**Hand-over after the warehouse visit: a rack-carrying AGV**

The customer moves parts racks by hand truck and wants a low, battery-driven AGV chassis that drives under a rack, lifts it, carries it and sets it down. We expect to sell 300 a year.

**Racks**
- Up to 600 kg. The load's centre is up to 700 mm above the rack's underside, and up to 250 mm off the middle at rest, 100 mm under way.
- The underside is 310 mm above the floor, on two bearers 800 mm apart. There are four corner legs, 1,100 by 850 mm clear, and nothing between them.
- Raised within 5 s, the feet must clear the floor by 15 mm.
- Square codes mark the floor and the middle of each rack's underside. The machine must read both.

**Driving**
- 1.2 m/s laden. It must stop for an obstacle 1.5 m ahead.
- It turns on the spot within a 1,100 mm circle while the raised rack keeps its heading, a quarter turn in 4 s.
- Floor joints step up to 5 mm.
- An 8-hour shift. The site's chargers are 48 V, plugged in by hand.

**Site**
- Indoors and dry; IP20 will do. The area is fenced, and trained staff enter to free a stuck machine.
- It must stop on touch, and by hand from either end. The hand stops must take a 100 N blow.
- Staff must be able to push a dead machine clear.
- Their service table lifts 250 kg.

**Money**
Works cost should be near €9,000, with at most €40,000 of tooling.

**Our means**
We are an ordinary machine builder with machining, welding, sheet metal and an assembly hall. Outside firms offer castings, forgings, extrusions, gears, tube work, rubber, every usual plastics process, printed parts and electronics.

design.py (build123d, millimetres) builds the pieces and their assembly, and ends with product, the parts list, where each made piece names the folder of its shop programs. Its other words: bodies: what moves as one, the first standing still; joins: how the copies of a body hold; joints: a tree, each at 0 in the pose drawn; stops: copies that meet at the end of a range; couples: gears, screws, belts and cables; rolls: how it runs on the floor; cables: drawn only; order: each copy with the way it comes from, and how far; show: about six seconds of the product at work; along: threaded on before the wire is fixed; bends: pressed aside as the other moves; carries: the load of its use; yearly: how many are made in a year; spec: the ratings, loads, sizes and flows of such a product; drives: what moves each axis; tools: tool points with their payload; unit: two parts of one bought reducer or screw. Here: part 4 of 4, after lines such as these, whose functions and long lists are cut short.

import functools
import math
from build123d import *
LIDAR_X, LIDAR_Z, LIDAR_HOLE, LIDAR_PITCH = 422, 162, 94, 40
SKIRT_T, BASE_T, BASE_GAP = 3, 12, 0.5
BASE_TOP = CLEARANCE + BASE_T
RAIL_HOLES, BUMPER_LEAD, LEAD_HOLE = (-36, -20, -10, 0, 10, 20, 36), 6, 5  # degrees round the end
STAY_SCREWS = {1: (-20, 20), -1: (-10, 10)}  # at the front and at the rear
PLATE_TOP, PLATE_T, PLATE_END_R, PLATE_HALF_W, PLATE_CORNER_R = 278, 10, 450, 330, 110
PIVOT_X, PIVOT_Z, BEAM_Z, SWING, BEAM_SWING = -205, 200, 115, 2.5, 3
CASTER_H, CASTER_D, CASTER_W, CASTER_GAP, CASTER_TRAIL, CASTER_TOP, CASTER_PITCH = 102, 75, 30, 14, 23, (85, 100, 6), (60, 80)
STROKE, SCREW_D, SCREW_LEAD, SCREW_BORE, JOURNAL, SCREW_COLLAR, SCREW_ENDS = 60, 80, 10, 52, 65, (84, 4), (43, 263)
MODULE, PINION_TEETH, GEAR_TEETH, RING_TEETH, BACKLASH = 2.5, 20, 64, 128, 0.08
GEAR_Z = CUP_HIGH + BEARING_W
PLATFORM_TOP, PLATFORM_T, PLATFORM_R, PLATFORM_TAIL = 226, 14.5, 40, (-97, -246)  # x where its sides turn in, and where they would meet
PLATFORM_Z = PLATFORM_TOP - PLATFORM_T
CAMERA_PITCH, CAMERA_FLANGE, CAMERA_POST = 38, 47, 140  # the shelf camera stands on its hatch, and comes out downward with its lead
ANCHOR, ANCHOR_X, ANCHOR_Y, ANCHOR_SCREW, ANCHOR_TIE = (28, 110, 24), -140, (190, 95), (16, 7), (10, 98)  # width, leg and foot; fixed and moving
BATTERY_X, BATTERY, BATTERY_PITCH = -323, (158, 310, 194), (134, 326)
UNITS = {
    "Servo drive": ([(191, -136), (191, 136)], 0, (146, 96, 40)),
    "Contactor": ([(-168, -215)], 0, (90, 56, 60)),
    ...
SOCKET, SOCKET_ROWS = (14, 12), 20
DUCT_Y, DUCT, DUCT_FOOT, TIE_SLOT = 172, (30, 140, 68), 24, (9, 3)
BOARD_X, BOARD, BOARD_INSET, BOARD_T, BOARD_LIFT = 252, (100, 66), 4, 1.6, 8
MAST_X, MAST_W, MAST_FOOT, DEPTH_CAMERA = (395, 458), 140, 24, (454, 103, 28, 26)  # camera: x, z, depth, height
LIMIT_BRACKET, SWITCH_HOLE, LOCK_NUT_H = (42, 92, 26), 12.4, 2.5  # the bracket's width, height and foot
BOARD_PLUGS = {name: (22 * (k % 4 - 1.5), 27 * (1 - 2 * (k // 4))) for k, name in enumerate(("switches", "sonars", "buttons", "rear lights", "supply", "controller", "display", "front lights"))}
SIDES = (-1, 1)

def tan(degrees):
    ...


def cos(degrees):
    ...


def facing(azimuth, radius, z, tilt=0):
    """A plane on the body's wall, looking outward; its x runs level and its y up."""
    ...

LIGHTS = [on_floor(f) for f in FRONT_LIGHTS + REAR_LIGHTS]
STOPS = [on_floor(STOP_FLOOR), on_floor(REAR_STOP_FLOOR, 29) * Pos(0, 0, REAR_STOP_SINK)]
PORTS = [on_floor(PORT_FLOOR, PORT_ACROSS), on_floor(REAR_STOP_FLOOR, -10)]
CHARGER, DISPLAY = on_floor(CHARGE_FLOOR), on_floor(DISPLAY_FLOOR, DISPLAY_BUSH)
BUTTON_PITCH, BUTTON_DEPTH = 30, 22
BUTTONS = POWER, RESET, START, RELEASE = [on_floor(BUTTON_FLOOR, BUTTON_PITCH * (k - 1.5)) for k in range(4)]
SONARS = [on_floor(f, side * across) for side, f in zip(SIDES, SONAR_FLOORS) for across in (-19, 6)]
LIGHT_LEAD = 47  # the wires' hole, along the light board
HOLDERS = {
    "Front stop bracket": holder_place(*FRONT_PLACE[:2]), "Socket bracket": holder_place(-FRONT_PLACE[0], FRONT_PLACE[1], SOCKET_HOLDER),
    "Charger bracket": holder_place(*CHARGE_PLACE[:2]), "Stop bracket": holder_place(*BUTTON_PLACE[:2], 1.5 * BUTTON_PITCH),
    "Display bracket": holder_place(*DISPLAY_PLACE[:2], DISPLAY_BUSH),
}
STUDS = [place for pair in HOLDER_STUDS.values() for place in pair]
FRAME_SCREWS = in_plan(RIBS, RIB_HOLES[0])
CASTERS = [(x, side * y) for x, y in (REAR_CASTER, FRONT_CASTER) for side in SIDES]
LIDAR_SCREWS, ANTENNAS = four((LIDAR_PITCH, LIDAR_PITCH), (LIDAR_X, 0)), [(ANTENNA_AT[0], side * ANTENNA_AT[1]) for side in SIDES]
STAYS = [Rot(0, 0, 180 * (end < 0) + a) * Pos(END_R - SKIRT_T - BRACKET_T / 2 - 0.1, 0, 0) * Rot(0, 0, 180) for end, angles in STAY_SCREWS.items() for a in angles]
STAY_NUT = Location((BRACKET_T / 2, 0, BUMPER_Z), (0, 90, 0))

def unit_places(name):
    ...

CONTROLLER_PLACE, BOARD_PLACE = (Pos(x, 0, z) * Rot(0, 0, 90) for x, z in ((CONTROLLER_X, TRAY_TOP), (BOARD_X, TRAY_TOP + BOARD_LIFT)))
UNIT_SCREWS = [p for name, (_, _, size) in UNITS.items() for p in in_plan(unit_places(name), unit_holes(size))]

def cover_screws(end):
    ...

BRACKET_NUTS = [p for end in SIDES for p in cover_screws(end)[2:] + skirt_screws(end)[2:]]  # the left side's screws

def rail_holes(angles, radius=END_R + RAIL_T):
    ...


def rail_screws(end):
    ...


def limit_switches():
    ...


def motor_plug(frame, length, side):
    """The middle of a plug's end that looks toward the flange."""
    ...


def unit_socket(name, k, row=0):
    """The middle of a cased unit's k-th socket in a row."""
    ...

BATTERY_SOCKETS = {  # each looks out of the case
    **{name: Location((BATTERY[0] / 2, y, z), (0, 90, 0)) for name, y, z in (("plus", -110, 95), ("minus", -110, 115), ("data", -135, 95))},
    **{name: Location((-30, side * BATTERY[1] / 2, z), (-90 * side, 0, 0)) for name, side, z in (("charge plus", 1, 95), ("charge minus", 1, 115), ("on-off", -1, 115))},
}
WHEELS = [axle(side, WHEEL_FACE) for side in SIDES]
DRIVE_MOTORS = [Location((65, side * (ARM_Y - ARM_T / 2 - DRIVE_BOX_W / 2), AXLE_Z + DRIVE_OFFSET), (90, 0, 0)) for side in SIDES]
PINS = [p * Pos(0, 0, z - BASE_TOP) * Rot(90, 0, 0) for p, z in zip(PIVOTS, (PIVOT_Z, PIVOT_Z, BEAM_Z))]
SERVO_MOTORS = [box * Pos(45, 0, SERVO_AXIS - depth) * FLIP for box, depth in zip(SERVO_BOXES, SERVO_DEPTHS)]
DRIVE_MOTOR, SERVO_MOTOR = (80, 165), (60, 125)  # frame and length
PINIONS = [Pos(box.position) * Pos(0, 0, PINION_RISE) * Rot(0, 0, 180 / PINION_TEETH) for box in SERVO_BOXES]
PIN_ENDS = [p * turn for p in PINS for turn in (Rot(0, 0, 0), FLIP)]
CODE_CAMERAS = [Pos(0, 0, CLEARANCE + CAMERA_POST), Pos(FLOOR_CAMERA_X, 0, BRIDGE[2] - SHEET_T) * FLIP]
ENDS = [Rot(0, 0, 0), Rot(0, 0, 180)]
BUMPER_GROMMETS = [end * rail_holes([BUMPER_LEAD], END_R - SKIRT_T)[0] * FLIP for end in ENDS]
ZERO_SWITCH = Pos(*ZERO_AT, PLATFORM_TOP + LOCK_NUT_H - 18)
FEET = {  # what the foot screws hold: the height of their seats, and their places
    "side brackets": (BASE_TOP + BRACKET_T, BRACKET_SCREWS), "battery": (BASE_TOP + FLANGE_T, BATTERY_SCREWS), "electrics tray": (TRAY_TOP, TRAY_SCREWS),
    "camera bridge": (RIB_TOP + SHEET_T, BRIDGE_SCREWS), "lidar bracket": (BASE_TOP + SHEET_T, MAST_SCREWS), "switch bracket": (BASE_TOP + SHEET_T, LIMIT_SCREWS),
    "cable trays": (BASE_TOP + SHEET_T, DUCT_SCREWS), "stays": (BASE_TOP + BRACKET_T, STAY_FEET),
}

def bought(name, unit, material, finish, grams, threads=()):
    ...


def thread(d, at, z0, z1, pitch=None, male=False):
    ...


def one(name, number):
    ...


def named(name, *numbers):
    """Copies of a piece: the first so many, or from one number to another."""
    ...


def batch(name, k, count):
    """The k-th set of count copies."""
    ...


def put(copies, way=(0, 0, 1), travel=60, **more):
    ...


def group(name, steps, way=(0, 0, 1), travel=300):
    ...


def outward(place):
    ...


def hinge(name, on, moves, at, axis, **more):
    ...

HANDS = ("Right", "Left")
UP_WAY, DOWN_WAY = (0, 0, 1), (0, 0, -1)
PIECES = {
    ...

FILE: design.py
    **bought("Panel nut M22", "hex lock nut M22x1, 26 across flats, 2.5 high", "brass", "nickel", 4.7, [thread(22, (0, 0), 0, LOCK_NUT_H, 1)]),
}

CASTER_NAMES = ("rear right", "rear left", "front right", "front left")
CARRIERS = ("right rocker", "left rocker", "caster beam")
SWING_BARS = ("Rocker arm-1", "Rocker arm-2", "Caster beam-1")
SWING_SEATS = ("Rocker seat-1", "Rocker seat-2", "Pivot seat-1")
SWINGS = (SWING, SWING, BEAM_SWING)
PORT_NAMES = ("Service socket-1", "Pendant socket-1")
CASTER_PLATE_NAMES = (*named("Rocker plate", 2), *named("Beam plate", 2))


def caster_mount(k):
    return [CASTER_PLATE_NAMES[k], f"Caster top-{k + 1}", *batch("Caster screw", k, 4)]


BODIES = {
    "chassis": ["Base plate-1"],
    **{CARRIERS[k]: [SWING_BARS[k], f"Pivot pin-{k + 1}", one("Set screw", k + 1), *caster_mount(k), f"{hand} drive gearbox-1", f"{hand} drive motor-1", *batch("Gearbox screw", k, 4)] for k, hand in enumerate(HANDS)},
    "caster beam": ["Caster beam-1", "Pivot pin-3", one("Set screw", 3), *named("Caster plate screw", 4), *caster_mount(2), *caster_mount(3)],
    **{f"{hand.lower()} wheel": [f"{hand} drive shaft-1", *(one(name, k + 1) for name in ("Wheel key", "Wheel hub", "Wheel core", "Wheel tread", "Face disc", "Axle screw")),
                                 *batch("Wheel screw", k, 6), *batch("Disc screw", k, 4)] for k, hand in enumerate(HANDS)},
    **{f"{name} fork": [f"Caster fork-{k + 1}"] for k, name in enumerate(CASTER_NAMES)},
    **{f"{name} caster wheel": [f"Caster wheel-{k + 1}"] for k, name in enumerate(CASTER_NAMES)},
    "lift screw": ["Lift screw-1", "Gear key-1", "Lift gear-1", "Bearing lock nut-1", *named("Ball bearing inner ring", 2)],
    **{f"{name.lower()} pinion": [f"{name} output shaft-1", *(one(part, k + 1) for part in ("Pinion", "Pinion key", "Pinion washer", "Pinion screw"))] for k, name in enumerate(("Lift", "Turntable"))},
    "platform": ["Lift platform-1", "Lift nut-1", *named("Nut wiper", 2), *named("Nut screw", 6), *named("Guide sleeve", 4), *named("Guide bush", 8), *named("Sleeve screw", 16),
                 "Turntable gearbox-1", "Turntable motor-1", *batch("Servo screw", 1, 4), "Slewing bearing inner ring-1", *named("Ring screw", 8),
                 *named("Dowel", 5, 6), "Diamond pin-5", "Grease nipple-1", *named("Standoff", 4), *named("Cover standoff", 3), "Gear guard-1", "Centre cover-1", *named("Guard screw", 7),
                 "Cable anchor-2", *batch("Anchor screw", 1, 2), "Zero switch-1", *named("Switch nut", 5, 6)],
    "turntable": ["Top plate-1", "Slewing bearing gear ring-1", "Zero magnet-1", *named("Plate screw", 8), *named("Plate plug", 2)],
}

JOINTS = [
    # The floor under their wheels sets the rockers, and the beam against its buffers
    *(hinge(CARRIERS[k], "chassis", CARRIERS[k], PINS[k].position, axis, range=[-SWINGS[k], SWINGS[k]], holds_by="load") for k, axis in enumerate(((0, 1, 0), (0, 1, 0), (1, 0, 0)))),
    *(hinge(f"{hand.lower()} wheel", CARRIERS[k], f"{hand.lower()} wheel", WHEELS[k].position, (0, 1, 0)) for k, hand in enumerate(HANDS)),
    *(hinge(f"{name} swivel", CARRIERS[min(k, 2)], f"{name} fork", (*CASTERS[k], CASTER_H), UP_WAY) for k, name in enumerate(CASTER_NAMES)),
    *(hinge(f"{name} caster wheel", f"{name} fork", f"{name} caster wheel", (CASTERS[k][0] - CASTER_TRAIL, CASTERS[k][1], CASTER_D / 2), (0, 1, 0)) for k, name in enumerate(CASTER_NAMES)),
    {"name": "lift", "type": "slide", "on": "chassis", "moves": "platform", "at": [0, 0, PLATFORM_Z], "axis": [0, 0, 1], "range": [0, STROKE]},
    hinge("lift screw", "chassis", "lift screw", (0, 0, GEAR_Z), UP_WAY),
    hinge("lift pinion", "chassis", "lift pinion", PINIONS[0].position, UP_WAY),
    hinge("turntable", "platform", "turntable", (0, 0, PLATFORM_TOP), UP_WAY),
    hinge("turntable pinion", "platform", "turntable pinion", PINIONS[1].position, UP_WAY),
]

JOINS = [
    *([f"Rocker plate-{k}", f"Rocker arm-{k}", "weld"] for k in (1, 2)),  # MAG
    *([copy, "Base plate-1", "press"] for copy in named("Dowel", 4) + named("Diamond pin", 4)),
    *([copy, "Lift platform-1", "press"] for copy in (*named("Dowel", 5, 6), "Diamond pin-5")),
    *([f"Pivot bush-{k + 1}", SWING_SEATS[k // 2], "press"] for k in range(6)),
    *([f"Guide bush-{k + 1}", f"Guide sleeve-{k % 4 + 1}", "press"] for k in range(8)),
    *([f"{part}-{k}", f"Guide post-{k}", "press"] for part in ("Post foot", "Buffer ring") for k in range(1, 5)),
    # Clinch nuts and standoffs are pressed in until the sheet flows into their groove
    *([f"Clinch nut M5-{k + 1}", f"Side bracket-{k // 8 + 1}", "press"] for k in range(16)),
    *([f"Clinch nut M3-{k}", f"Skirt stay-{k}", "press"] for k in range(1, 5)),
    *([copy, "Electrics tray-1", "press"] for part in ("Clinch nut M4", "Board standoff") for copy in named(part, 4)),
    *([copy, "Camera bridge-1", "press"] for copy in named("Clinch nut M4", 5, 6)),
    ["Breaker plug-1", "Rear cover-1", "press"], ["Bumper grommet-1", "Front skirt-1", "press"], ["Bumper grommet-2", "Rear skirt-1", "press"],
    *([f"Ball bearing outer ring-{k}", "Lift housing-1", "press"] for k in (1, 2)),
    *([f"Ball bearing inner ring-{k}", "Lift screw-1", "press"] for k in (1, 2)),
    *([f"Wheel tread-{k}", f"Wheel core-{k}", "overmould"] for k in (1, 2)),
    *([f"Bumper edge-{k}", f"Bumper rail-{k}", "snap"] for k in (1, 2)),
    *([copy, "Lift housing-1", "snap"] for copy in named("Circlip", 2)),
    ["Zero magnet-1", "Slewing bearing gear ring-1", "glue"],
    *([f"{part}-{k + 1}", f"{('Front', 'Rear')[k // 2]} panel-1", "glue"] for part in ("Light board", "Light lens") for k in range(4)),  # adhesive tape, so that they can be changed
    *([f"Socket cap-{k + 1}", port, "press"] for k, port in enumerate(PORT_NAMES)),
    ["Display glass-1", "Display-1", "glue"], ["Camera window-1", "Front panel-1", "glue"],
    *([f"Panel stud-{k + 1}", "Front panel-1" if place.position.X > 0 else "Rear panel-1", "glue"] for k, place in enumerate(STUDS)),
    *([copy, "Lift nut-1", "press"] for copy in named("Nut wiper", 2)),
    *([copy, "Top plate-1", "press"] for copy in named("Plate plug", 2)),
]


def feet(name):
    """The foot screws of one thing."""
    before = sum(len(FEET[key][1]) for key in list(FEET)[:list(FEET).index(name)])
    return named("Foot screw", before + 1, before + len(FEET[name][1]))


def caster_steps(k):
    """The fork is swivelled aside for each screw."""
    return [put([f"Caster {part}-{k + 1}" for part in ("top", "fork", "wheel")], DOWN_WAY), put(batch("Caster screw", k, 4), DOWN_WAY, 17)]


def swing_steps(k):
    """A rocker or the caster beam is pinned into its seat on the bench, fitted out, and set on its dowels."""
    steps = [{"put": [SWING_SEATS[k]]}, *([put(f"Rubber buffer-{2 * k + 1}", (-1, 0, 0), 20)] if k < 2 else [])]
    for n in (2 * k, 2 * k + 1):
        out = outward(PIN_ENDS[n])
        steps += [put(f"Pivot bush-{n + 1}", out, 25), {"put": [f"Thrust washer-{n + 1}"], "path": [list(-3 * out), [0, 0, 60]]}]
    plates = ([put(CASTER_PLATE_NAMES[k], DOWN_WAY)] if k < 2 else [put(list(CASTER_PLATE_NAMES[2:]), DOWN_WAY), put(named("Caster plate screw", 4), DOWN_WAY)])
    steps += [*group(CARRIERS[k] + " bar", [{"put": [SWING_BARS[k]]}, *plates], travel=120), put(f"Pivot pin-{k + 1}", outward(PINS[k])), put(one("Set screw", k + 1), travel=20)]
    if k < 2:
        out = outward(WHEELS[k])
        steps += [put([f"{HANDS[k]} drive {part}-1" for part in ("gearbox", "motor", "shaft")], -out, 100), put(batch("Gearbox screw", k, 4), out), *caster_steps(k)]
    else:
        steps += caster_steps(2) + caster_steps(3)
    return [*group(CARRIERS[k] + " set", steps), put(batch("Seat screw", k, 4), travel=25)]


def wheel_steps(k):
    out, n = outward(WHEELS[k]), k + 1
    return [put(f"Wheel key-{n}", (1, 0, 0), 10), put(f"Wheel hub-{n}", out),
            *group(f"wheel {n}", [{"put": [f"Wheel core-{n}"]}, {"put": [f"Wheel tread-{n}"], "in_place": "poured"}], out, 80),
            put(batch("Wheel screw", k, 6), out), put(f"Face disc-{n}", out), put([*batch("Disc screw", k, 4), one("Axle screw", n)], out)]


def servo_steps(k, name):
    """A gearmotor gets its pinion on the bench, and goes up into its seat."""
    n = k + 1
    steps = [{"put": [f"{name} {part}-1" for part in ("gearbox", "motor", "output shaft")]},
             put(f"Pinion key-{n}", Plane(PINIONS[k]).x_dir, 8), put(f"Pinion-{n}"), put(f"Pinion washer-{n}"), put(one("Pinion screw", n))]
    return [*group(f"{name.lower()} gearmotor", steps, DOWN_WAY, 130), put(batch("Servo screw", k, 4), DOWN_WAY, 100)]


def fitting(copies, place, nut):
    return [put(copies, outward(place)), put(nut, -outward(place), 40)]


def panel_steps(k, name, fittings, brackets):
    """A panel gets its lights, fittings and brackets on the bench. It is set flush with the skirt, and the brackets' feet are screwed down where they stand."""
    steps = [{"put": [f"{name} panel-1"]}, *(put(f"{part}-{n + 1}", outward(LIGHTS[n]), 30) for n in (2 * k, 2 * k + 1) for part in ("Light board", "Light lens")), *fittings]
    down = []
    for n in brackets:
        inward = -outward(STUDS[2 * n])
        steps += [put(batch("Panel stud", n, 2), inward, 20), put(f"{list(HOLDERS)[n]}-1", inward, 40), put(batch("Stud nut", n, 2), inward, 20)]
        down += [{"put": batch("Bracket washer", n, 2), "path": [[0, 0, 80], [round(10 * v, 1) for v in inward], [0, 0, 140]]}, put(batch("Bracket screw", n, 2), travel=220)]
    return [*group(f"{name.lower()} panel set", steps, travel=220), *down, *fitting([f"Emergency stop body-{k + 1}", f"Emergency stop head-{k + 1}"], STOPS[k], f"Panel nut M22-{k + 1}")]


def cover_steps(k, name):
    return [put(f"{name} cover-1", travel=220), *(put(one("Cover screw", 4 * k + n + 1), outward(place), 20) for n, place in enumerate(cover_screws(1 - 2 * k)))]

def skirt_steps(k, name):
    end = 1 - 2 * k
    stays = [step for n in (2 * k + 1, 2 * k + 2) for step in group(f"stay {n}", [{"put": [f"Skirt stay-{n}"]}, put(f"Clinch nut M3-{n}", outward(STAYS[n - 1] * STAY_NUT), 10)], travel=30)]
    rail = [put(one(screw, len(places) * k + n + 1), outward(ENDS[k] * place), 20)
            for screw, places in (("Rail screw", rail_screws(end)), ("Stay screw", rail_holes(STAY_SCREWS[end]))) for n, place in enumerate(places)]
    return [*stays, put(feet("stays")[2 * k:2 * k + 2], travel=20),
            put(f"{name} skirt-1", (end, 0, 0), 420), *(put(batch("Skirt screw", 2 * k + j, 2), (0, side, 0), 20) for j, side in enumerate(SIDES)),
            put(f"Bumper rail-{k + 1}", (end, 0, 0), 400), *rail, put(f"Bumper grommet-{k + 1}", outward(BUMPER_GROMMETS[k]), 8), put(f"Bumper edge-{k + 1}", (end, 0, 0), 410)]


REAR_FITTINGS = [
    *(step for k, place in enumerate(SONARS) for step in fitting([f"Ultrasonic sensor-{k + 1}", f"Ultrasonic sensor face-{k + 1}"], place, f"Panel nut M16-{k + 1}")),
    *(step for k, place in enumerate(BUTTONS) for step in fitting(f"Push button-{k + 1}", place, f"Panel nut M16-{k + 5}")),
    *fitting(PORT_NAMES[1], PORTS[1], "Panel nut M22-6"), *fitting("Charging socket-1", CHARGER, "Panel nut M22-5"),
]

ORDER = [
    {"put": ["Base plate-1"]}, put(named("Dowel", 4) + named("Diamond pin", 4), travel=20), put(["Rubber buffer-2", "Rubber buffer-4", *named("Beam buffer", 2)]),
    put(named("Frame rib", 3), travel=100), put(named("Rib screw", len(FRAME_SCREWS)), DOWN_WAY),
    *swing_steps(0), *swing_steps(1), *swing_steps(2), *wheel_steps(0), *wheel_steps(1),
    *(step for k in range(1, 5) for step in group(f"post {k}", [{"put": [f"Post foot-{k}"]}, put(f"Guide post-{k}"), put(f"Buffer ring-{k}", travel=180)], travel=30)),
    put(named("Post screw", 16), travel=30),
    *group("switch set", [{"put": ["Switch bracket-1"]}, *(step for k in (1, 2) for step in (
        put(f"Proximity switch-{k}", (1, 0, 0)), put(f"Switch nut-{2 * k - 1}", (-1, 0, 0), 25), put(f"Switch nut-{2 * k}", (1, 0, 0), 40)))], travel=200),
    put(feet("switch bracket"), travel=20), put(named("Cable tray", 2), travel=150), put(feet("cable trays"), travel=20),
    put("Cable anchor-1", travel=120), put(named("Anchor screw", 2), travel=20),
    *group("bridge set", [{"put": ["Camera bridge-1"]}, put(named("Clinch nut M4", 5, 6), travel=10), put("Code camera-2", DOWN_WAY), put(named("Camera screw", 3, 4), DOWN_WAY, 20)], travel=150),
    put(feet("camera bridge"), travel=20),
    # The bearings' outer rings are pressed into the housing and their inner rings on the screw, each by its own ring
    *group("lift drive", [
        {"put": ["Lift housing-1"]}, put("Circlip-1"), put("Circlip-2", DOWN_WAY), put(["Ball bearing outer ring-1", "Ball bearing inner ring-1"]),
        *group("screw set", [{"put": ["Lift screw-1", "Lift nut-1", *named("Nut wiper", 2)]}, put("Gear key-1", (1, 0, 0), 10), put("Lift gear-1", DOWN_WAY, 110)], travel=130),
        put(["Ball bearing outer ring-2", "Ball bearing inner ring-2"], DOWN_WAY), put("Bearing lock nut-1", DOWN_WAY)]),
    put(named("Housing screw", 4), DOWN_WAY),
    *(step for k, side in enumerate(SIDES) for step in (
        *group(f"arch set {k + 1}", [{"put": [f"Side bracket-{k + 1}"]}, *(put(f"Clinch nut M5-{8 * k + n + 1}", -outward(ENDS[1 - k] * p), 10) for n, p in enumerate(BRACKET_NUTS)),
                                     put(f"Arch trim-{k + 1}", (0, side, 0)), put(batch("Trim screw", k, 5), (0, -side, 0), 20)], (0, side, 0), 60),
        put(feet("side brackets")[4 * k:4 * k + 4], travel=20))),
    *skirt_steps(0, "Front"), *skirt_steps(1, "Rear"),
    put([copy for name, (places, _, _) in UNITS.items() for copy in named(name, len(places))], travel=250), put(named("Unit screw", len(UNIT_SCREWS)), travel=20),
    *group("lidar set", [{"put": ["Lidar bracket-1"]}, put("Lidar-1"), put(named("Small screw", 5, 8), DOWN_WAY, 20), put(named("Antenna", 2)), put(named("Panel nut M16", 9, 10), DOWN_WAY, 20),
                         put("Depth camera-1", (1, 0, 0)), *(put(named("Small screw", 9 + 2 * j, 10 + 2 * j), (0, side, 0), 20) for j, side in enumerate(SIDES))]),
    put(feet("lidar bracket"), travel=20),
    *panel_steps(0, "Front", [put("Camera window-1", (1, 0, 0), 20), *fitting(PORT_NAMES[0], PORTS[0], "Panel nut M22-3")], (0, 1)),
    *panel_steps(1, "Rear", REAR_FITTINGS, (2, 3, 4)), *fitting(["Display-1", "Display glass-1"], DISPLAY, "Panel nut M22-4"),
    *(put(f"Socket cap-{k + 1}", outward(place), 20) for k, place in enumerate(PORTS)),
    put("Battery-1", travel=250), put(feet("battery"), travel=20),
    *group("tray set", [{"put": ["Electrics tray-1"]}, put(named("Clinch nut M4", 4), DOWN_WAY, 10), put(named("Board standoff", 4), DOWN_WAY, 15)], travel=150),
    put(feet("electrics tray"), travel=20), put("Controller-1"), put(named("Unit screw", len(UNIT_SCREWS) + 1, len(UNIT_SCREWS) + 4), travel=20),
    put("Interface board-1"), put(named("Small screw", 4)),
    *(step for k in range(1, 5) for step in group(f"sleeve {k}", [{"put": [f"Guide sleeve-{k}"]}, put(f"Guide bush-{k + 4}", UP_WAY, 80), put(f"Guide bush-{k}", DOWN_WAY)], travel=180)),
    put(named("Post cap", 4)), put(named("Cap screw", 4)),
    *group("platform set", [
        {"put": ["Lift platform-1"]}, put(named("Dowel", 5, 6), travel=20), put("Diamond pin-5", DOWN_WAY, 20), put("Grease nipple-1", travel=20),
        put("Zero switch-1", DOWN_WAY), put("Switch nut-5"), put("Switch nut-6", DOWN_WAY), put("Cable anchor-2", DOWN_WAY), put(named("Anchor screw", 3, 4), DOWN_WAY, 20),
        *servo_steps(1, "Turntable")]),
    put(named("Nut screw", 6)), put(named("Sleeve screw", 16), travel=30),
    *group("slewing set", [{"put": ["Slewing bearing inner ring-1", "Slewing bearing gear ring-1"]}, put("Zero magnet-1", DOWN_WAY, 10)], travel=60), put(named("Ring screw", 8)),
    put(named("Standoff", 4) + named("Cover standoff", 3)), put("Gear guard-1", travel=120), put("Centre cover-1"), put(named("Guard screw", 7)),
    # The lift's gearmotor and the shelf camera go in from below, as they do in service. The camera's lead is plugged first, and laid up into its slot.
    *servo_steps(0, "Lift"), put("Motor hatch-1", DOWN_WAY, 20), put(named("Hatch screw", 6), DOWN_WAY, 20),
    *group("camera set", [{"put": ["Camera hatch-1"]}, put(named("Camera post", 2)), put(named("Hatch screw", 11, 12), DOWN_WAY, 20),
                          put("Code camera-1"), put(named("Camera screw", 2), travel=20)], DOWN_WAY, 190),
    put(named("Hatch screw", 7, 10), DOWN_WAY, 20),
    # All other leads are plugged and tried here; the covers carry none.
    *cover_steps(0, "Front"), *cover_steps(1, "Rear"), put("Breaker plug-1", travel=10),
    put("Top plate-1"), put(named("Plate screw", 8)), put(named("Plate plug", 2), travel=20),
]


# ---- Cables, all
BEND = 3  # radius, in diameters
LANES, LANE_PITCH, LANE_L = 4, 8, 110  # side by side on a tray
LOOP, LOOP_RADII = (ANCHOR_X - 6, 140, 101), {"zero": 57, "power": 50, "encoder": 43}  # the centre of the loop that follows the lift
LIDAR_BACK = facing(0, LIDAR_X - 25, LIDAR_Z + 8).location
BUMPER_LEADS = [end * rail_holes([BUMPER_LEAD])[0] for end in ENDS]


def cable(d, colour, start, *way):
    """From plug to plug, bent round each corner; between two bodies it hangs free in a half circle."""
    stations = [p if isinstance(p, tuple) and isinstance(p[0], str) else ("chassis", p) for p in (*start, *way[:-1], *way[-1][::-1])]
    stations = [(body, Vector(p)) for k, (body, p) in enumerate(stations) if k == 0 or (Vector(p) - Vector(stations[k - 1][1])).length > 1]
    legs = [(b - a).normalized() for (_, a), (_, b) in zip(stations, stations[1:])]
    through = [(*stations[0], legs[0])]
    for (last, before), (body, p), (following, after), a, b in zip(stations, stations[1:], stations[2:], legs, legs[1:]):
        half = a.get_angle(b) / 2
        if body != following:
            through += [(body, p - a * (after - p).length / 2, a)]
        elif body != last:
            through += [(body, (before + p) / 2, a), (body, p + b * (p - before).length / 2, b)]
        else:
            reach, middle = BEND * d * tan(half), (body, p + (b - a) * BEND * d * tan(half / 2) / (2 * cos(half)), (a + b).normalized())
            through += [(body, p - a * reach, a), *([middle] if half > 15 else []), (body, p + b * reach, b)] if reach > 0.5 else [middle]
    through.append((*stations[-1], legs[-1]))
    return {"d": d, "finish": f"{colour} plastic", "through": [[body, [round(v, 1) for v in p], [round(v, 3) for v in heading]] for body, p, heading in through]}


def lead(place, at, heading, reach):
    """A cable's end, and its first corner so far from it."""
    return [(place * Pos(Vector(at) + Vector(heading) * more)).position for more in (0, reach)]


def moving(body, *points):
    return [(body, p) for p in points]


def plug(name, k, reach, row=0, copy=0):
    """From above."""
    x, y, z = unit_socket(name, k, row)
    return lead(unit_places(name)[copy], (x, y, z + SOCKET[1] / 2), UP_WAY, reach)


def drive_plug(side, k, reach, outer=False):
    return plug("Servo drive", k, reach, (side > 0) == outer, side > 0)


def level_plug(name, k, reach, way=1):
    """From ahead (1) or from behind (-1)."""
    x, y, z = unit_socket(name, k, way < 0)
    return lead(CONTROLLER_PLACE if name == "Controller" else unit_places(name)[0], (x, y - way * SOCKET[0] / 2, z), (0, -way, 0), reach)


def board_plug(name, reach, across=0):
    x, y = BOARD_PLUGS[name]
    return lead(BOARD_PLACE, (x + across, y, BOARD_T), UP_WAY, reach)


def battery_plug(name, reach):
    return lead(Pos(BATTERY_X, 0, BASE_TOP) * BATTERY_SOCKETS[name], (0, 0, 8), UP_WAY, reach)


def motor_lead(place, size, side, reach, way=-1):
    """The angled plugs are turned toward the flange (-1) or away from it."""
    x, y, z = motor_plug(*size, side)
    return lead(place, (x + 20 * (way > 0), y, z), (way, 0, 0), reach)


def behind(place, depth, reach, x=0, y=0):
    return lead(place, (x, y, -depth), DOWN_WAY, reach)


def lane(side, k):
    """The k-th place on a cable tray, from the rear to the front."""
    y, z = DUCT_Y + LANE_PITCH * (k % LANES - (LANES - 1) / 2), BASE_TOP + DUCT[2] + LANE_PITCH * (k // LANES + 0.5)
    return [(end * LANE_L / 2, side * y, z) for end in SIDES]


def lift_loop(name, top):
    """Down from the platform's anchor, and up the base's."""
    (x, y, z), r = LOOP, LOOP_RADII[name]
    return [("platform", (x, y - r, z - r)), (x, y + r, z - r), (x, y + r, top)]


def wheel_cables(k):
    """Each swings with its rocker in a loop that rises over the motor."""
    side = SIDES[k]
    power, encoder = (motor_lead(DRIVE_MOTORS[k], DRIVE_MOTOR, side * way, reach) for way, reach in ((-1, 70), (1, 50)))
    big, small = drive_plug(side, 4, 78, True), drive_plug(side, 3, 45, True)
    high, inside = big[1].Z, big[1].Y + side * 20
    return [cable(12, "orange", moving(CARRIERS[k], *power), (power[1].X, big[1].Y, high), big),
            cable(5, "black", moving(CARRIERS[k], *encoder), (encoder[1].X, inside, high), (small[1].X - 20, inside, high), small)]


# Supply rails; a lead that isn't one of a pair holds all its cores, the return too.
#   48 V: battery, 50 A lasting, behind its two-pole main breaker; the power button wakes its management. Pairs of 10 mm2 cores run through
#     the 50 A fuse and the contactor to the right servo drive (right wheel, lift) and on to the left one (left wheel, turntable).
#     The contactor's precharge relay fills the drives through 22 ohm, 2.3 A at most, before its main poles close.
#     Wheel motors, 20 A and 50 A for a second: 4 x 4 mm2 and a brake pair, 12 thick. Lift and turntable, 10 A: 4 x 1 mm2 and a brake pair, 8 thick.
#     Each has a black lead for its encoder. The charging socket goes in 6 mm2 to the battery's fused 30 A port, which is dead without a charger.
#   24 V: converter, 6 A, behind the 5 A fuse and ahead of the contactor. It feeds the controller (lidar, cameras, ports, speaker and the drives'
#     logic), both safety relays, the brake release's charger, and the interface board (lights, buttons, display, ultrasonic controller, position
#     switches; 5 V logic of its own). On that board the display and the buttons have JST PH plugs, the others JST XH, so that no lead fits a socket
#     that is wired otherwise.
#   Emergency stop: both stop buttons and both bumper edges go in two channels to the safety relay. It drops the contactor, takes the drives' torque
#     off and cuts the 24 V of all four spring brakes. It closes again only by the reset button's own lead, and only if the contactor's mirror
#     contact shows that it had opened.
#   Protective stop: the lidar's stop field and, in reverse, the ultrasonic controller's (0.3 m) go to the field relay. Its instant contacts start the
#     drives' ramp of 1 m/s2, 1 m from full speed, where the field is 1.5 m long. Its delayed contacts, in series with the safety relay's, then take the
#     torque off and set the brakes. The contactor stays in, and the robot goes on when the field is clear. The controller reads both relays and chooses
#     the field by speed, and a narrow one under a rack. It holds 0.2 m/s in reverse, and 0.1 m/s while a sensor is muted: a bumper then stops it in 8 mm.
#   Brake release: while the safety relay is open or dead, the fourth button opens the two wheel brakes for 20 s from the release's own 24 V reserve,
#     1 A, so that the robot can be pushed. The torque stays off, and the brakes of lift and turntable stay on.
#   Each servo drive has a yellow lead of its own from the field relay, 5 x 0.34 mm2: both channels of safe torque off, quick stop, and the 24 V of
#     its two brakes, 0.8 A. Each has a blue lead of its own from the brake release, 2 x 0.34 mm2, 0.5 A, to its wheel axis's forced-release input.
#   CAN: the violet leads are a daisy chain from the controller to the right drive and on to the left one, whose 120 ohm terminator is switched in.
#     They carry the bus and the drives' logic supply, and no stop or brake circuit.
CABLES = [
    # 48 V, in pairs of single cores
    cable(7, "red", battery_plug("plus", 42), plug("Fuse holder", 0, 48)),
    cable(7, "black", battery_plug("minus", 55), plug("Fuse holder", 1, 68)),
    cable(7, "red", plug("Fuse holder", 2, 55), plug("Contactor", 0, 38)),
    cable(7, "black", plug("Fuse holder", 3, 58), plug("Contactor", 1, 30)),
    cable(7, "red", plug("Contactor", 3, 44), (-95, -181, 148), *lane(-1, 9), (115, -170, 137), drive_plug(-1, 0, 26, True)),
    cable(7, "black", plug("Contactor", 4, 34), (-86, -183, 136), *lane(-1, 10), (119, -175, 131), drive_plug(-1, 1, 25, True)),
    cable(7, "red", drive_plug(-1, 2, 42), (303, -74, 157), (289, 60, 154), drive_plug(1, 2, 41)),
    cable(7, "black", drive_plug(-1, 3, 25), (261, -59, 148), (256, 56, 145), drive_plug(1, 3, 35)),
    cable(6, "red", behind(CHARGER, 26, 27, y=-4), (-407, 155, 138), (-380, 194, 136), battery_plug("charge plus", 22)),
    cable(6, "black", behind(CHARGER, 26, 22, y=4), (-413, 142, 151), (-387, 194, 164), battery_plug("charge minus", 26)),
    # Motors
    *wheel_cables(0), *wheel_cables(1),
    cable(8, "orange", motor_lead(SERVO_MOTORS[0], SERVO_MOTOR, -1, 48, 1), (295, -86, 134), drive_plug(-1, 5, 45)),
    cable(5, "black", motor_lead(SERVO_MOTORS[0], SERVO_MOTOR, 1, 49, 1), (307, -60, 91), (284, -93, 123), drive_plug(-1, 4, 18)),
    cable(8, "orange", moving("platform", *motor_lead(SERVO_MOTORS[1], SERVO_MOTOR, -1, 25)), *lift_loop("power", 178), (-87, 179, 157),
          *lane(1, 10), (105, 169, 129), drive_plug(1, 0, 29, True)),
    cable(5, "black", moving("platform", *motor_lead(SERVO_MOTORS[1], SERVO_MOTOR, 1, 18)), *lift_loop("encoder", 155), (-125, 177, 159),
          *lane(1, 1), (126, 153, 133), drive_plug(1, 1, 17, True)),
    # 24 V
    cable(5, "red", plug("Fuse holder", 4, 14), (-104, -146, 123),
          *lane(-1, 0), (109, -149, 111), (169, -115, 114), (263, -83, 125), (283, -59, 128), (291, 69, 133), (274, 189, 131), plug("Converter", 0, 14)),
    cable(4, "red", plug("Converter", 1, 12), (257, 114, 158), (220, 54, 162), level_plug("Controller", 7, 8)),
    cable(4, "red", plug("Converter", 2, 11), (311, 152, 143), (314, -153, 147), plug("Safety relay", 1, 51)),
    cable(4, "red", plug("Converter", 3, 26), (313, 187, 156), (298, 58, 148), board_plug("supply", 15)),
    # Emergency stop
    cable(4, "yellow", behind(STOPS[0], 34, 11), (362, 139, 171), (335, -141, 177), plug("Safety relay", 4, 16)),
    cable(3, "yellow", behind(BUMPER_LEADS[0], 0, 11), (442, 22, 69), (392, -58, 109), (346, -160, 154), (311, -224, 159), plug("Safety relay", 3, 14)),
    cable(4, "yellow", behind(STOPS[1], 34, 8), (-289, -179, 151), (-105, -174, 117), *lane(-1, 7), (240, -186, 127), plug("Safety relay", 2, 22, 1)),
    cable(3, "yellow", behind(BUMPER_LEADS[1], 0, 12), (-437, -114, 81), (-395, -165, 125), (-242, -184, 139), (-78, -171, 124), *lane(-1, 6), (240, -186, 119), plug("Safety relay", 3, 16, 1)),
    cable(3, "yellow", behind(RESET, BUTTON_DEPTH, 14, y=-4), (-403, -160, 146), (-374, -183, 136), (-125, -201, 128), *lane(-1, 11), (240, -186, 131), plug("Safety relay", 1, 24, 1)),
    cable(4, "yellow", plug("Contactor", 2, 19), (-143, -204, 146), (-93, -188, 126), *lane(-1, 3), (240, -186, 112), plug("Safety relay", 4, 13, 1)),
    cable(4, "grey", plug("Safety relay", 0, 43), (256, -159, 175), (149, -66, 174), level_plug("Controller", 0, 16, -1)),
    # Protective stop
    cable(5, "yellow", plug("Safety relay", 2, 50), (305, -130, 160), (380, -55, 155), plug("Field relay", 0, 35)),
    cable(5, "yellow", plug("Field relay", 1, 20), (365, -52, 155), (285, -125, 160), drive_plug(-1, 5, 30, True)),
    cable(5, "yellow", plug("Field relay", 5, 35), (363, 56, 158), (290, 104, 156), drive_plug(1, 5, 15, True)),
    cable(3, "yellow", plug("Ultrasonic controller", 1, 11), (-407, -178, 148), (-229, -185, 159), (-84, -162, 138),
          *lane(-1, 12), (164, -148, 151), (315, -73, 163), (374, -19, 146), plug("Field relay", 2, 25)),
    cable(4, "yellow", behind(LIDAR_BACK, 0, 16, 8), plug("Field relay", 3, 30)),
    cable(4, "grey", plug("Field relay", 4, 41), (360, 29, 162), level_plug("Controller", 5, 40)),
    # Brake release
    cable(3, "blue", behind(RELEASE, BUTTON_DEPTH, 9, -3, -3), (-292, -186, 129), (-131, -242, 136), plug("Brake release", 0, 10)),
    cable(4, "blue", plug("Brake release", 1, 30), (-80, -188, 145), *lane(-1, 15), (240, -186, 140), plug("Safety relay", 0, 30, 1)),
    cable(4, "blue", plug("Brake release", 3, 12), (-85, -193, 135), *lane(-1, 14), (124, -173, 141), drive_plug(-1, 2, 11, True)),
    cable(4, "blue", plug("Brake release", 2, 16), (-86, -188, 148), *lane(-1, 13), (107, -143, 157), (142, -63, 171), (166, 47, 175), drive_plug(1, 2, 46, True)),
    # Controller
    cable(4, "violet", drive_plug(-1, 0, 28), (137, -60, 157), level_plug("Controller", 1, 11, -1)),
    cable(4, "violet", drive_plug(-1, 1, 46), (301, -51, 149), (300, 59, 154), (243, 92, 165), drive_plug(1, 0, 14)),
    cable(4, "grey", battery_plug("data", 9), (-185, -144, 134), *lane(-1, 4), (102, -146, 131), (126, -97, 147), (135, -45, 158), level_plug("Controller", 2, 11, -1)),
    cable(4, "green", behind(PORTS[1], 22, 11), (-403, -156, 195), (-325, -202, 170), (-126, -179, 147),
          *lane(-1, 8), (104, -147, 148), (123, -88, 169), level_plug("Controller", 3, 13, -1)),
    cable(4, "grey", level_plug("Speaker", 0, 11), (-136, 29, 97), (-129, 90, 125), (-101, 148, 123), *lane(1, 0), (103, 146, 123), (123, 96, 140), level_plug("Controller", 6, 14, -1)),
    cable(4, "green", behind(CODE_CAMERAS[0], 0, CAMERA_POST - BASE_T / 2), (-76, -2, 35), (-84, 35, 82), (-88, 62, 114), (-115, 130, 130), (-102, 143, 130),
          *lane(1, 4), (105, 139, 132), (127, 67, 150), level_plug("Controller", 5, 10, -1)),
    cable(4, "green", behind(CODE_CAMERAS[1], 0, 13), (-116, 52, 165), (-114, 142, 137), *lane(1, 8), (105, 147, 137), (128, 61, 157), level_plug("Controller", 4, 11, -1)),
    cable(4, "green", behind(LIDAR_BACK, 0, 26, -8), (302, -7, 169), level_plug("Controller", 3, 11)),
    cable(4, "black", lead(Pos(DEPTH_CAMERA[0], 0, DEPTH_CAMERA[1]), (-DEPTH_CAMERA[2] / 2, -20, 0), (-1, 0, 0), 21), (354, -27, 146), (293, -14, 173), level_plug("Controller", 2, 9)),
    cable(3, "black", behind(Pos(*ANTENNAS[0], LIDAR_Z), 16, 8), (400, -44, 135), (354, -36, 148), (305, -32, 163), level_plug("Controller", 1, 31)),
    cable(3, "black", behind(Pos(*ANTENNAS[1], LIDAR_Z), 16, 10), (405, 48, 131), (346, 33, 150), (307, 33, 163), level_plug("Controller", 6, 30)),
    cable(4, "green", behind(PORTS[0], 22, 8), (343, -165, 162), (258, -77, 169), level_plug("Controller", 0, 9)),
    cable(4, "grey", level_plug("Controller", 4, 49), board_plug("controller", 18)),
    # Interface board
    cable(3, "grey", behind(POWER, BUTTON_DEPTH, 17, y=-4), (-399, -183, 170), (-374, -194, 163), battery_plug("on-off", 17)),
    cable(3, "grey", behind(POWER, BUTTON_DEPTH, 13, 3, 3), behind(RESET, BUTTON_DEPTH, 13, -3, 3)),
    cable(3, "grey", behind(RESET, BUTTON_DEPTH, 13, 3, 3), behind(START, BUTTON_DEPTH, 13, -3, 3)),
    cable(3, "grey", behind(START, BUTTON_DEPTH, 10, 3, 3), behind(RELEASE, BUTTON_DEPTH, 10, -3, 3)),
    cable(4, "grey", behind(RELEASE, BUTTON_DEPTH, 7, 2, -3), (-305, -172, 156), (-115, -169, 119),
          *lane(-1, 1), (114, -152, 113), (168, -107, 136), (218, -62, 155), (230, -26, 156), board_plug("buttons", 15)),
    cable(3, "grey", behind(SONARS[0], 24, 11), plug("Ultrasonic controller", 5, 11)),
    cable(3, "grey", behind(SONARS[1], 24, 11), plug("Ultrasonic controller", 4, 16)),
    cable(3, "grey", behind(SONARS[2], 24, 8), plug("Ultrasonic controller", 3, 30)),
    cable(3, "grey", behind(SONARS[3], 24, 11), plug("Ultrasonic controller", 2, 17)),
    cable(4, "grey", plug("Ultrasonic controller", 0, 8), (-403, -159, 130), (-241, -173, 133), (-116, -158, 127),
          *lane(-1, 5), (112, -142, 124), (163, -103, 131), (224, -51, 151), (229, -28, 148), board_plug("sonars", 9)),
    cable(4, "grey", behind(DISPLAY, 24, 13), (-402, 162, 181), (-302, 187, 162), (-187, 217, 131), (-133, 206, 126), (-81, 189, 122),
          *lane(1, 7), (221, 166, 130), (273, 59, 160), board_plug("display", 14)),
    cable(3, "white", behind(LIGHTS[0], 0, 7, LIGHT_LEAD), (371, -201, 131), (342, -93, 171), (289, 12, 160), board_plug("front lights", 13, -2.5)),
    cable(3, "white", behind(LIGHTS[1], 0, 7, LIGHT_LEAD), (325, 222, 156), (279, 129, 164), board_plug("front lights", 15, 2.5)),
    cable(3, "white", behind(LIGHTS[2], 0, 14, LIGHT_LEAD), (-299, 204, 171), (-176, 208, 128), (-130, 206, 117), (-88, 192, 113),
          *lane(1, 3), (133, 177, 115), (207, 138, 121), (228, 86, 131), board_plug("rear lights", 14, 2.5)),
    cable(3, "white", behind(LIGHTS[3], 0, 7, LIGHT_LEAD), (-296, -211, 177), (-118, -176, 114),
          *lane(-1, 2), (98, -162, 119), (152, -113, 144), (210, -51, 171), (225, -18, 158), board_plug("rear lights", 9, -2.5)),
    cable(3, "black", behind(limit_switches()[0], 32, 8), (44, -139, 72), (82, -152, 80), (106, -142, 90), (169, -100, 111), (220, -55, 130), board_plug("switches", 11, -2.5)),
    cable(3, "black", behind(limit_switches()[1], 32, 12), (72, -150, 116), (101, -153, 117), (151, -141, 123), (208, -86, 134), board_plug("switches", 14)),
    cable(3, "black", moving("platform", *behind(ZERO_SWITCH, 32, 7), (LOOP[0], LOOP[1] - LOOP_RADII["zero"], 150)), *lift_loop("zero", 166), (-100, 178, 126),
          *lane(1, 6), (112, 152, 133), (163, 116, 147), (218, 52, 158), (223, -21, 140), board_plug("switches", 8, 2.5)),
]

product = {
    "name": "600 kg lifting AGV, mobile robot chassis",
    "yearly": 300,
    "pieces": PIECES, "bodies": BODIES, "joins": JOINS, "joints": JOINTS, "order": ORDER, "cables": CABLES,
    "bends": [*([f"Rubber buffer-{n + 1}", SWING_BARS[n // 2]] for n in range(4)), *([buffer, SWING_BARS[2]] for buffer in named("Beam buffer", 2))],
    "stops": [{"joint": CARRIERS[k], "at": way * SWING, "between": [SWING_BARS[k], stop]} for k in (0, 1) for way, stop in zip(SIDES, (SWING_SEATS[k], "Base plate-1"))]
    + [{"joint": CARRIERS[2], "at": way * BEAM_SWING, "between": [SWING_BARS[2], buffer]} for way, buffer in zip(SIDES, named("Beam buffer", 2)[::-1])]
    + [{"joint": "lift", "at": at, "between": ["Guide sleeve-1", stop]} for at, stop in ((0, "Buffer ring-1"), (STROKE, "Post cap-1"))],
    "couples": [
        {"follows": "lift screw", "drive": "lift", "ratio": -360 / SCREW_LEAD, "between": ["Lift screw-1", "Lift nut-1"], "unit": True},
        {"follows": "lift pinion", "drive": "lift screw", "ratio": -GEAR_TEETH / PINION_TEETH, "between": ["Pinion-1", "Lift gear-1"]},
        {"follows": "turntable pinion", "drive": "turntable", "ratio": -RING_TEETH / PINION_TEETH, "between": ["Pinion-2", "Slewing bearing gear ring-1"]},
    ],
    "drives": [
        *({"joint": f"{hand.lower()} wheel", "by": [f"{hand} drive gearbox-1", f"{hand} drive shaft-1"], "rated": 43, "peak": 110, "speed": 900, "brake": True} for hand in HANDS),
        # The servo drives' current limits hold lift and turntable to these figures; the gearmotors could give more.
        {"joint": "lift", "by": ["Lift gearbox-1", "Lift output shaft-1"], "rated": 12000, "peak": 15000, "speed": 15, "brake": True},
        {"joint": "turntable", "by": ["Turntable gearbox-1", "Turntable output shaft-1"], "rated": 150, "peak": 300, "speed": 45, "brake": True},
    ],
    "tools": [{"on": "Top plate-1", "at": [0, 0, PLATE_TOP], "payload_kg": 600}],
    "rolls": {"along": [1, 0, 0], "wheels": [*([f"{hand.lower()} wheel", f"Wheel tread-{k + 1}"] for k, hand in enumerate(HANDS)),
                                             *([f"{name} caster wheel", f"Caster wheel-{k + 1}"] for k, name in enumerate(CASTER_NAMES))]},
    "carries": [{"on": ["Top plate-1"], "newtons": 5900}],
    "show": [{"move": {"roll": 400}, "seconds": 1.2}, {"move": {"lift": STROKE}, "seconds": 1.2}, {"light": True, "move": {"turntable": 180}, "seconds": 1.6},
             {"move": {"roll": 0}, "seconds": 1.2}, {"move": {"lift": 0}, "seconds": 1}],
    "spec": {"grams": 180000, "size": [998, 728, PLATE_TOP], "volts": 48, "watts": 230, "run_hours": 8, "ip": 20},
}
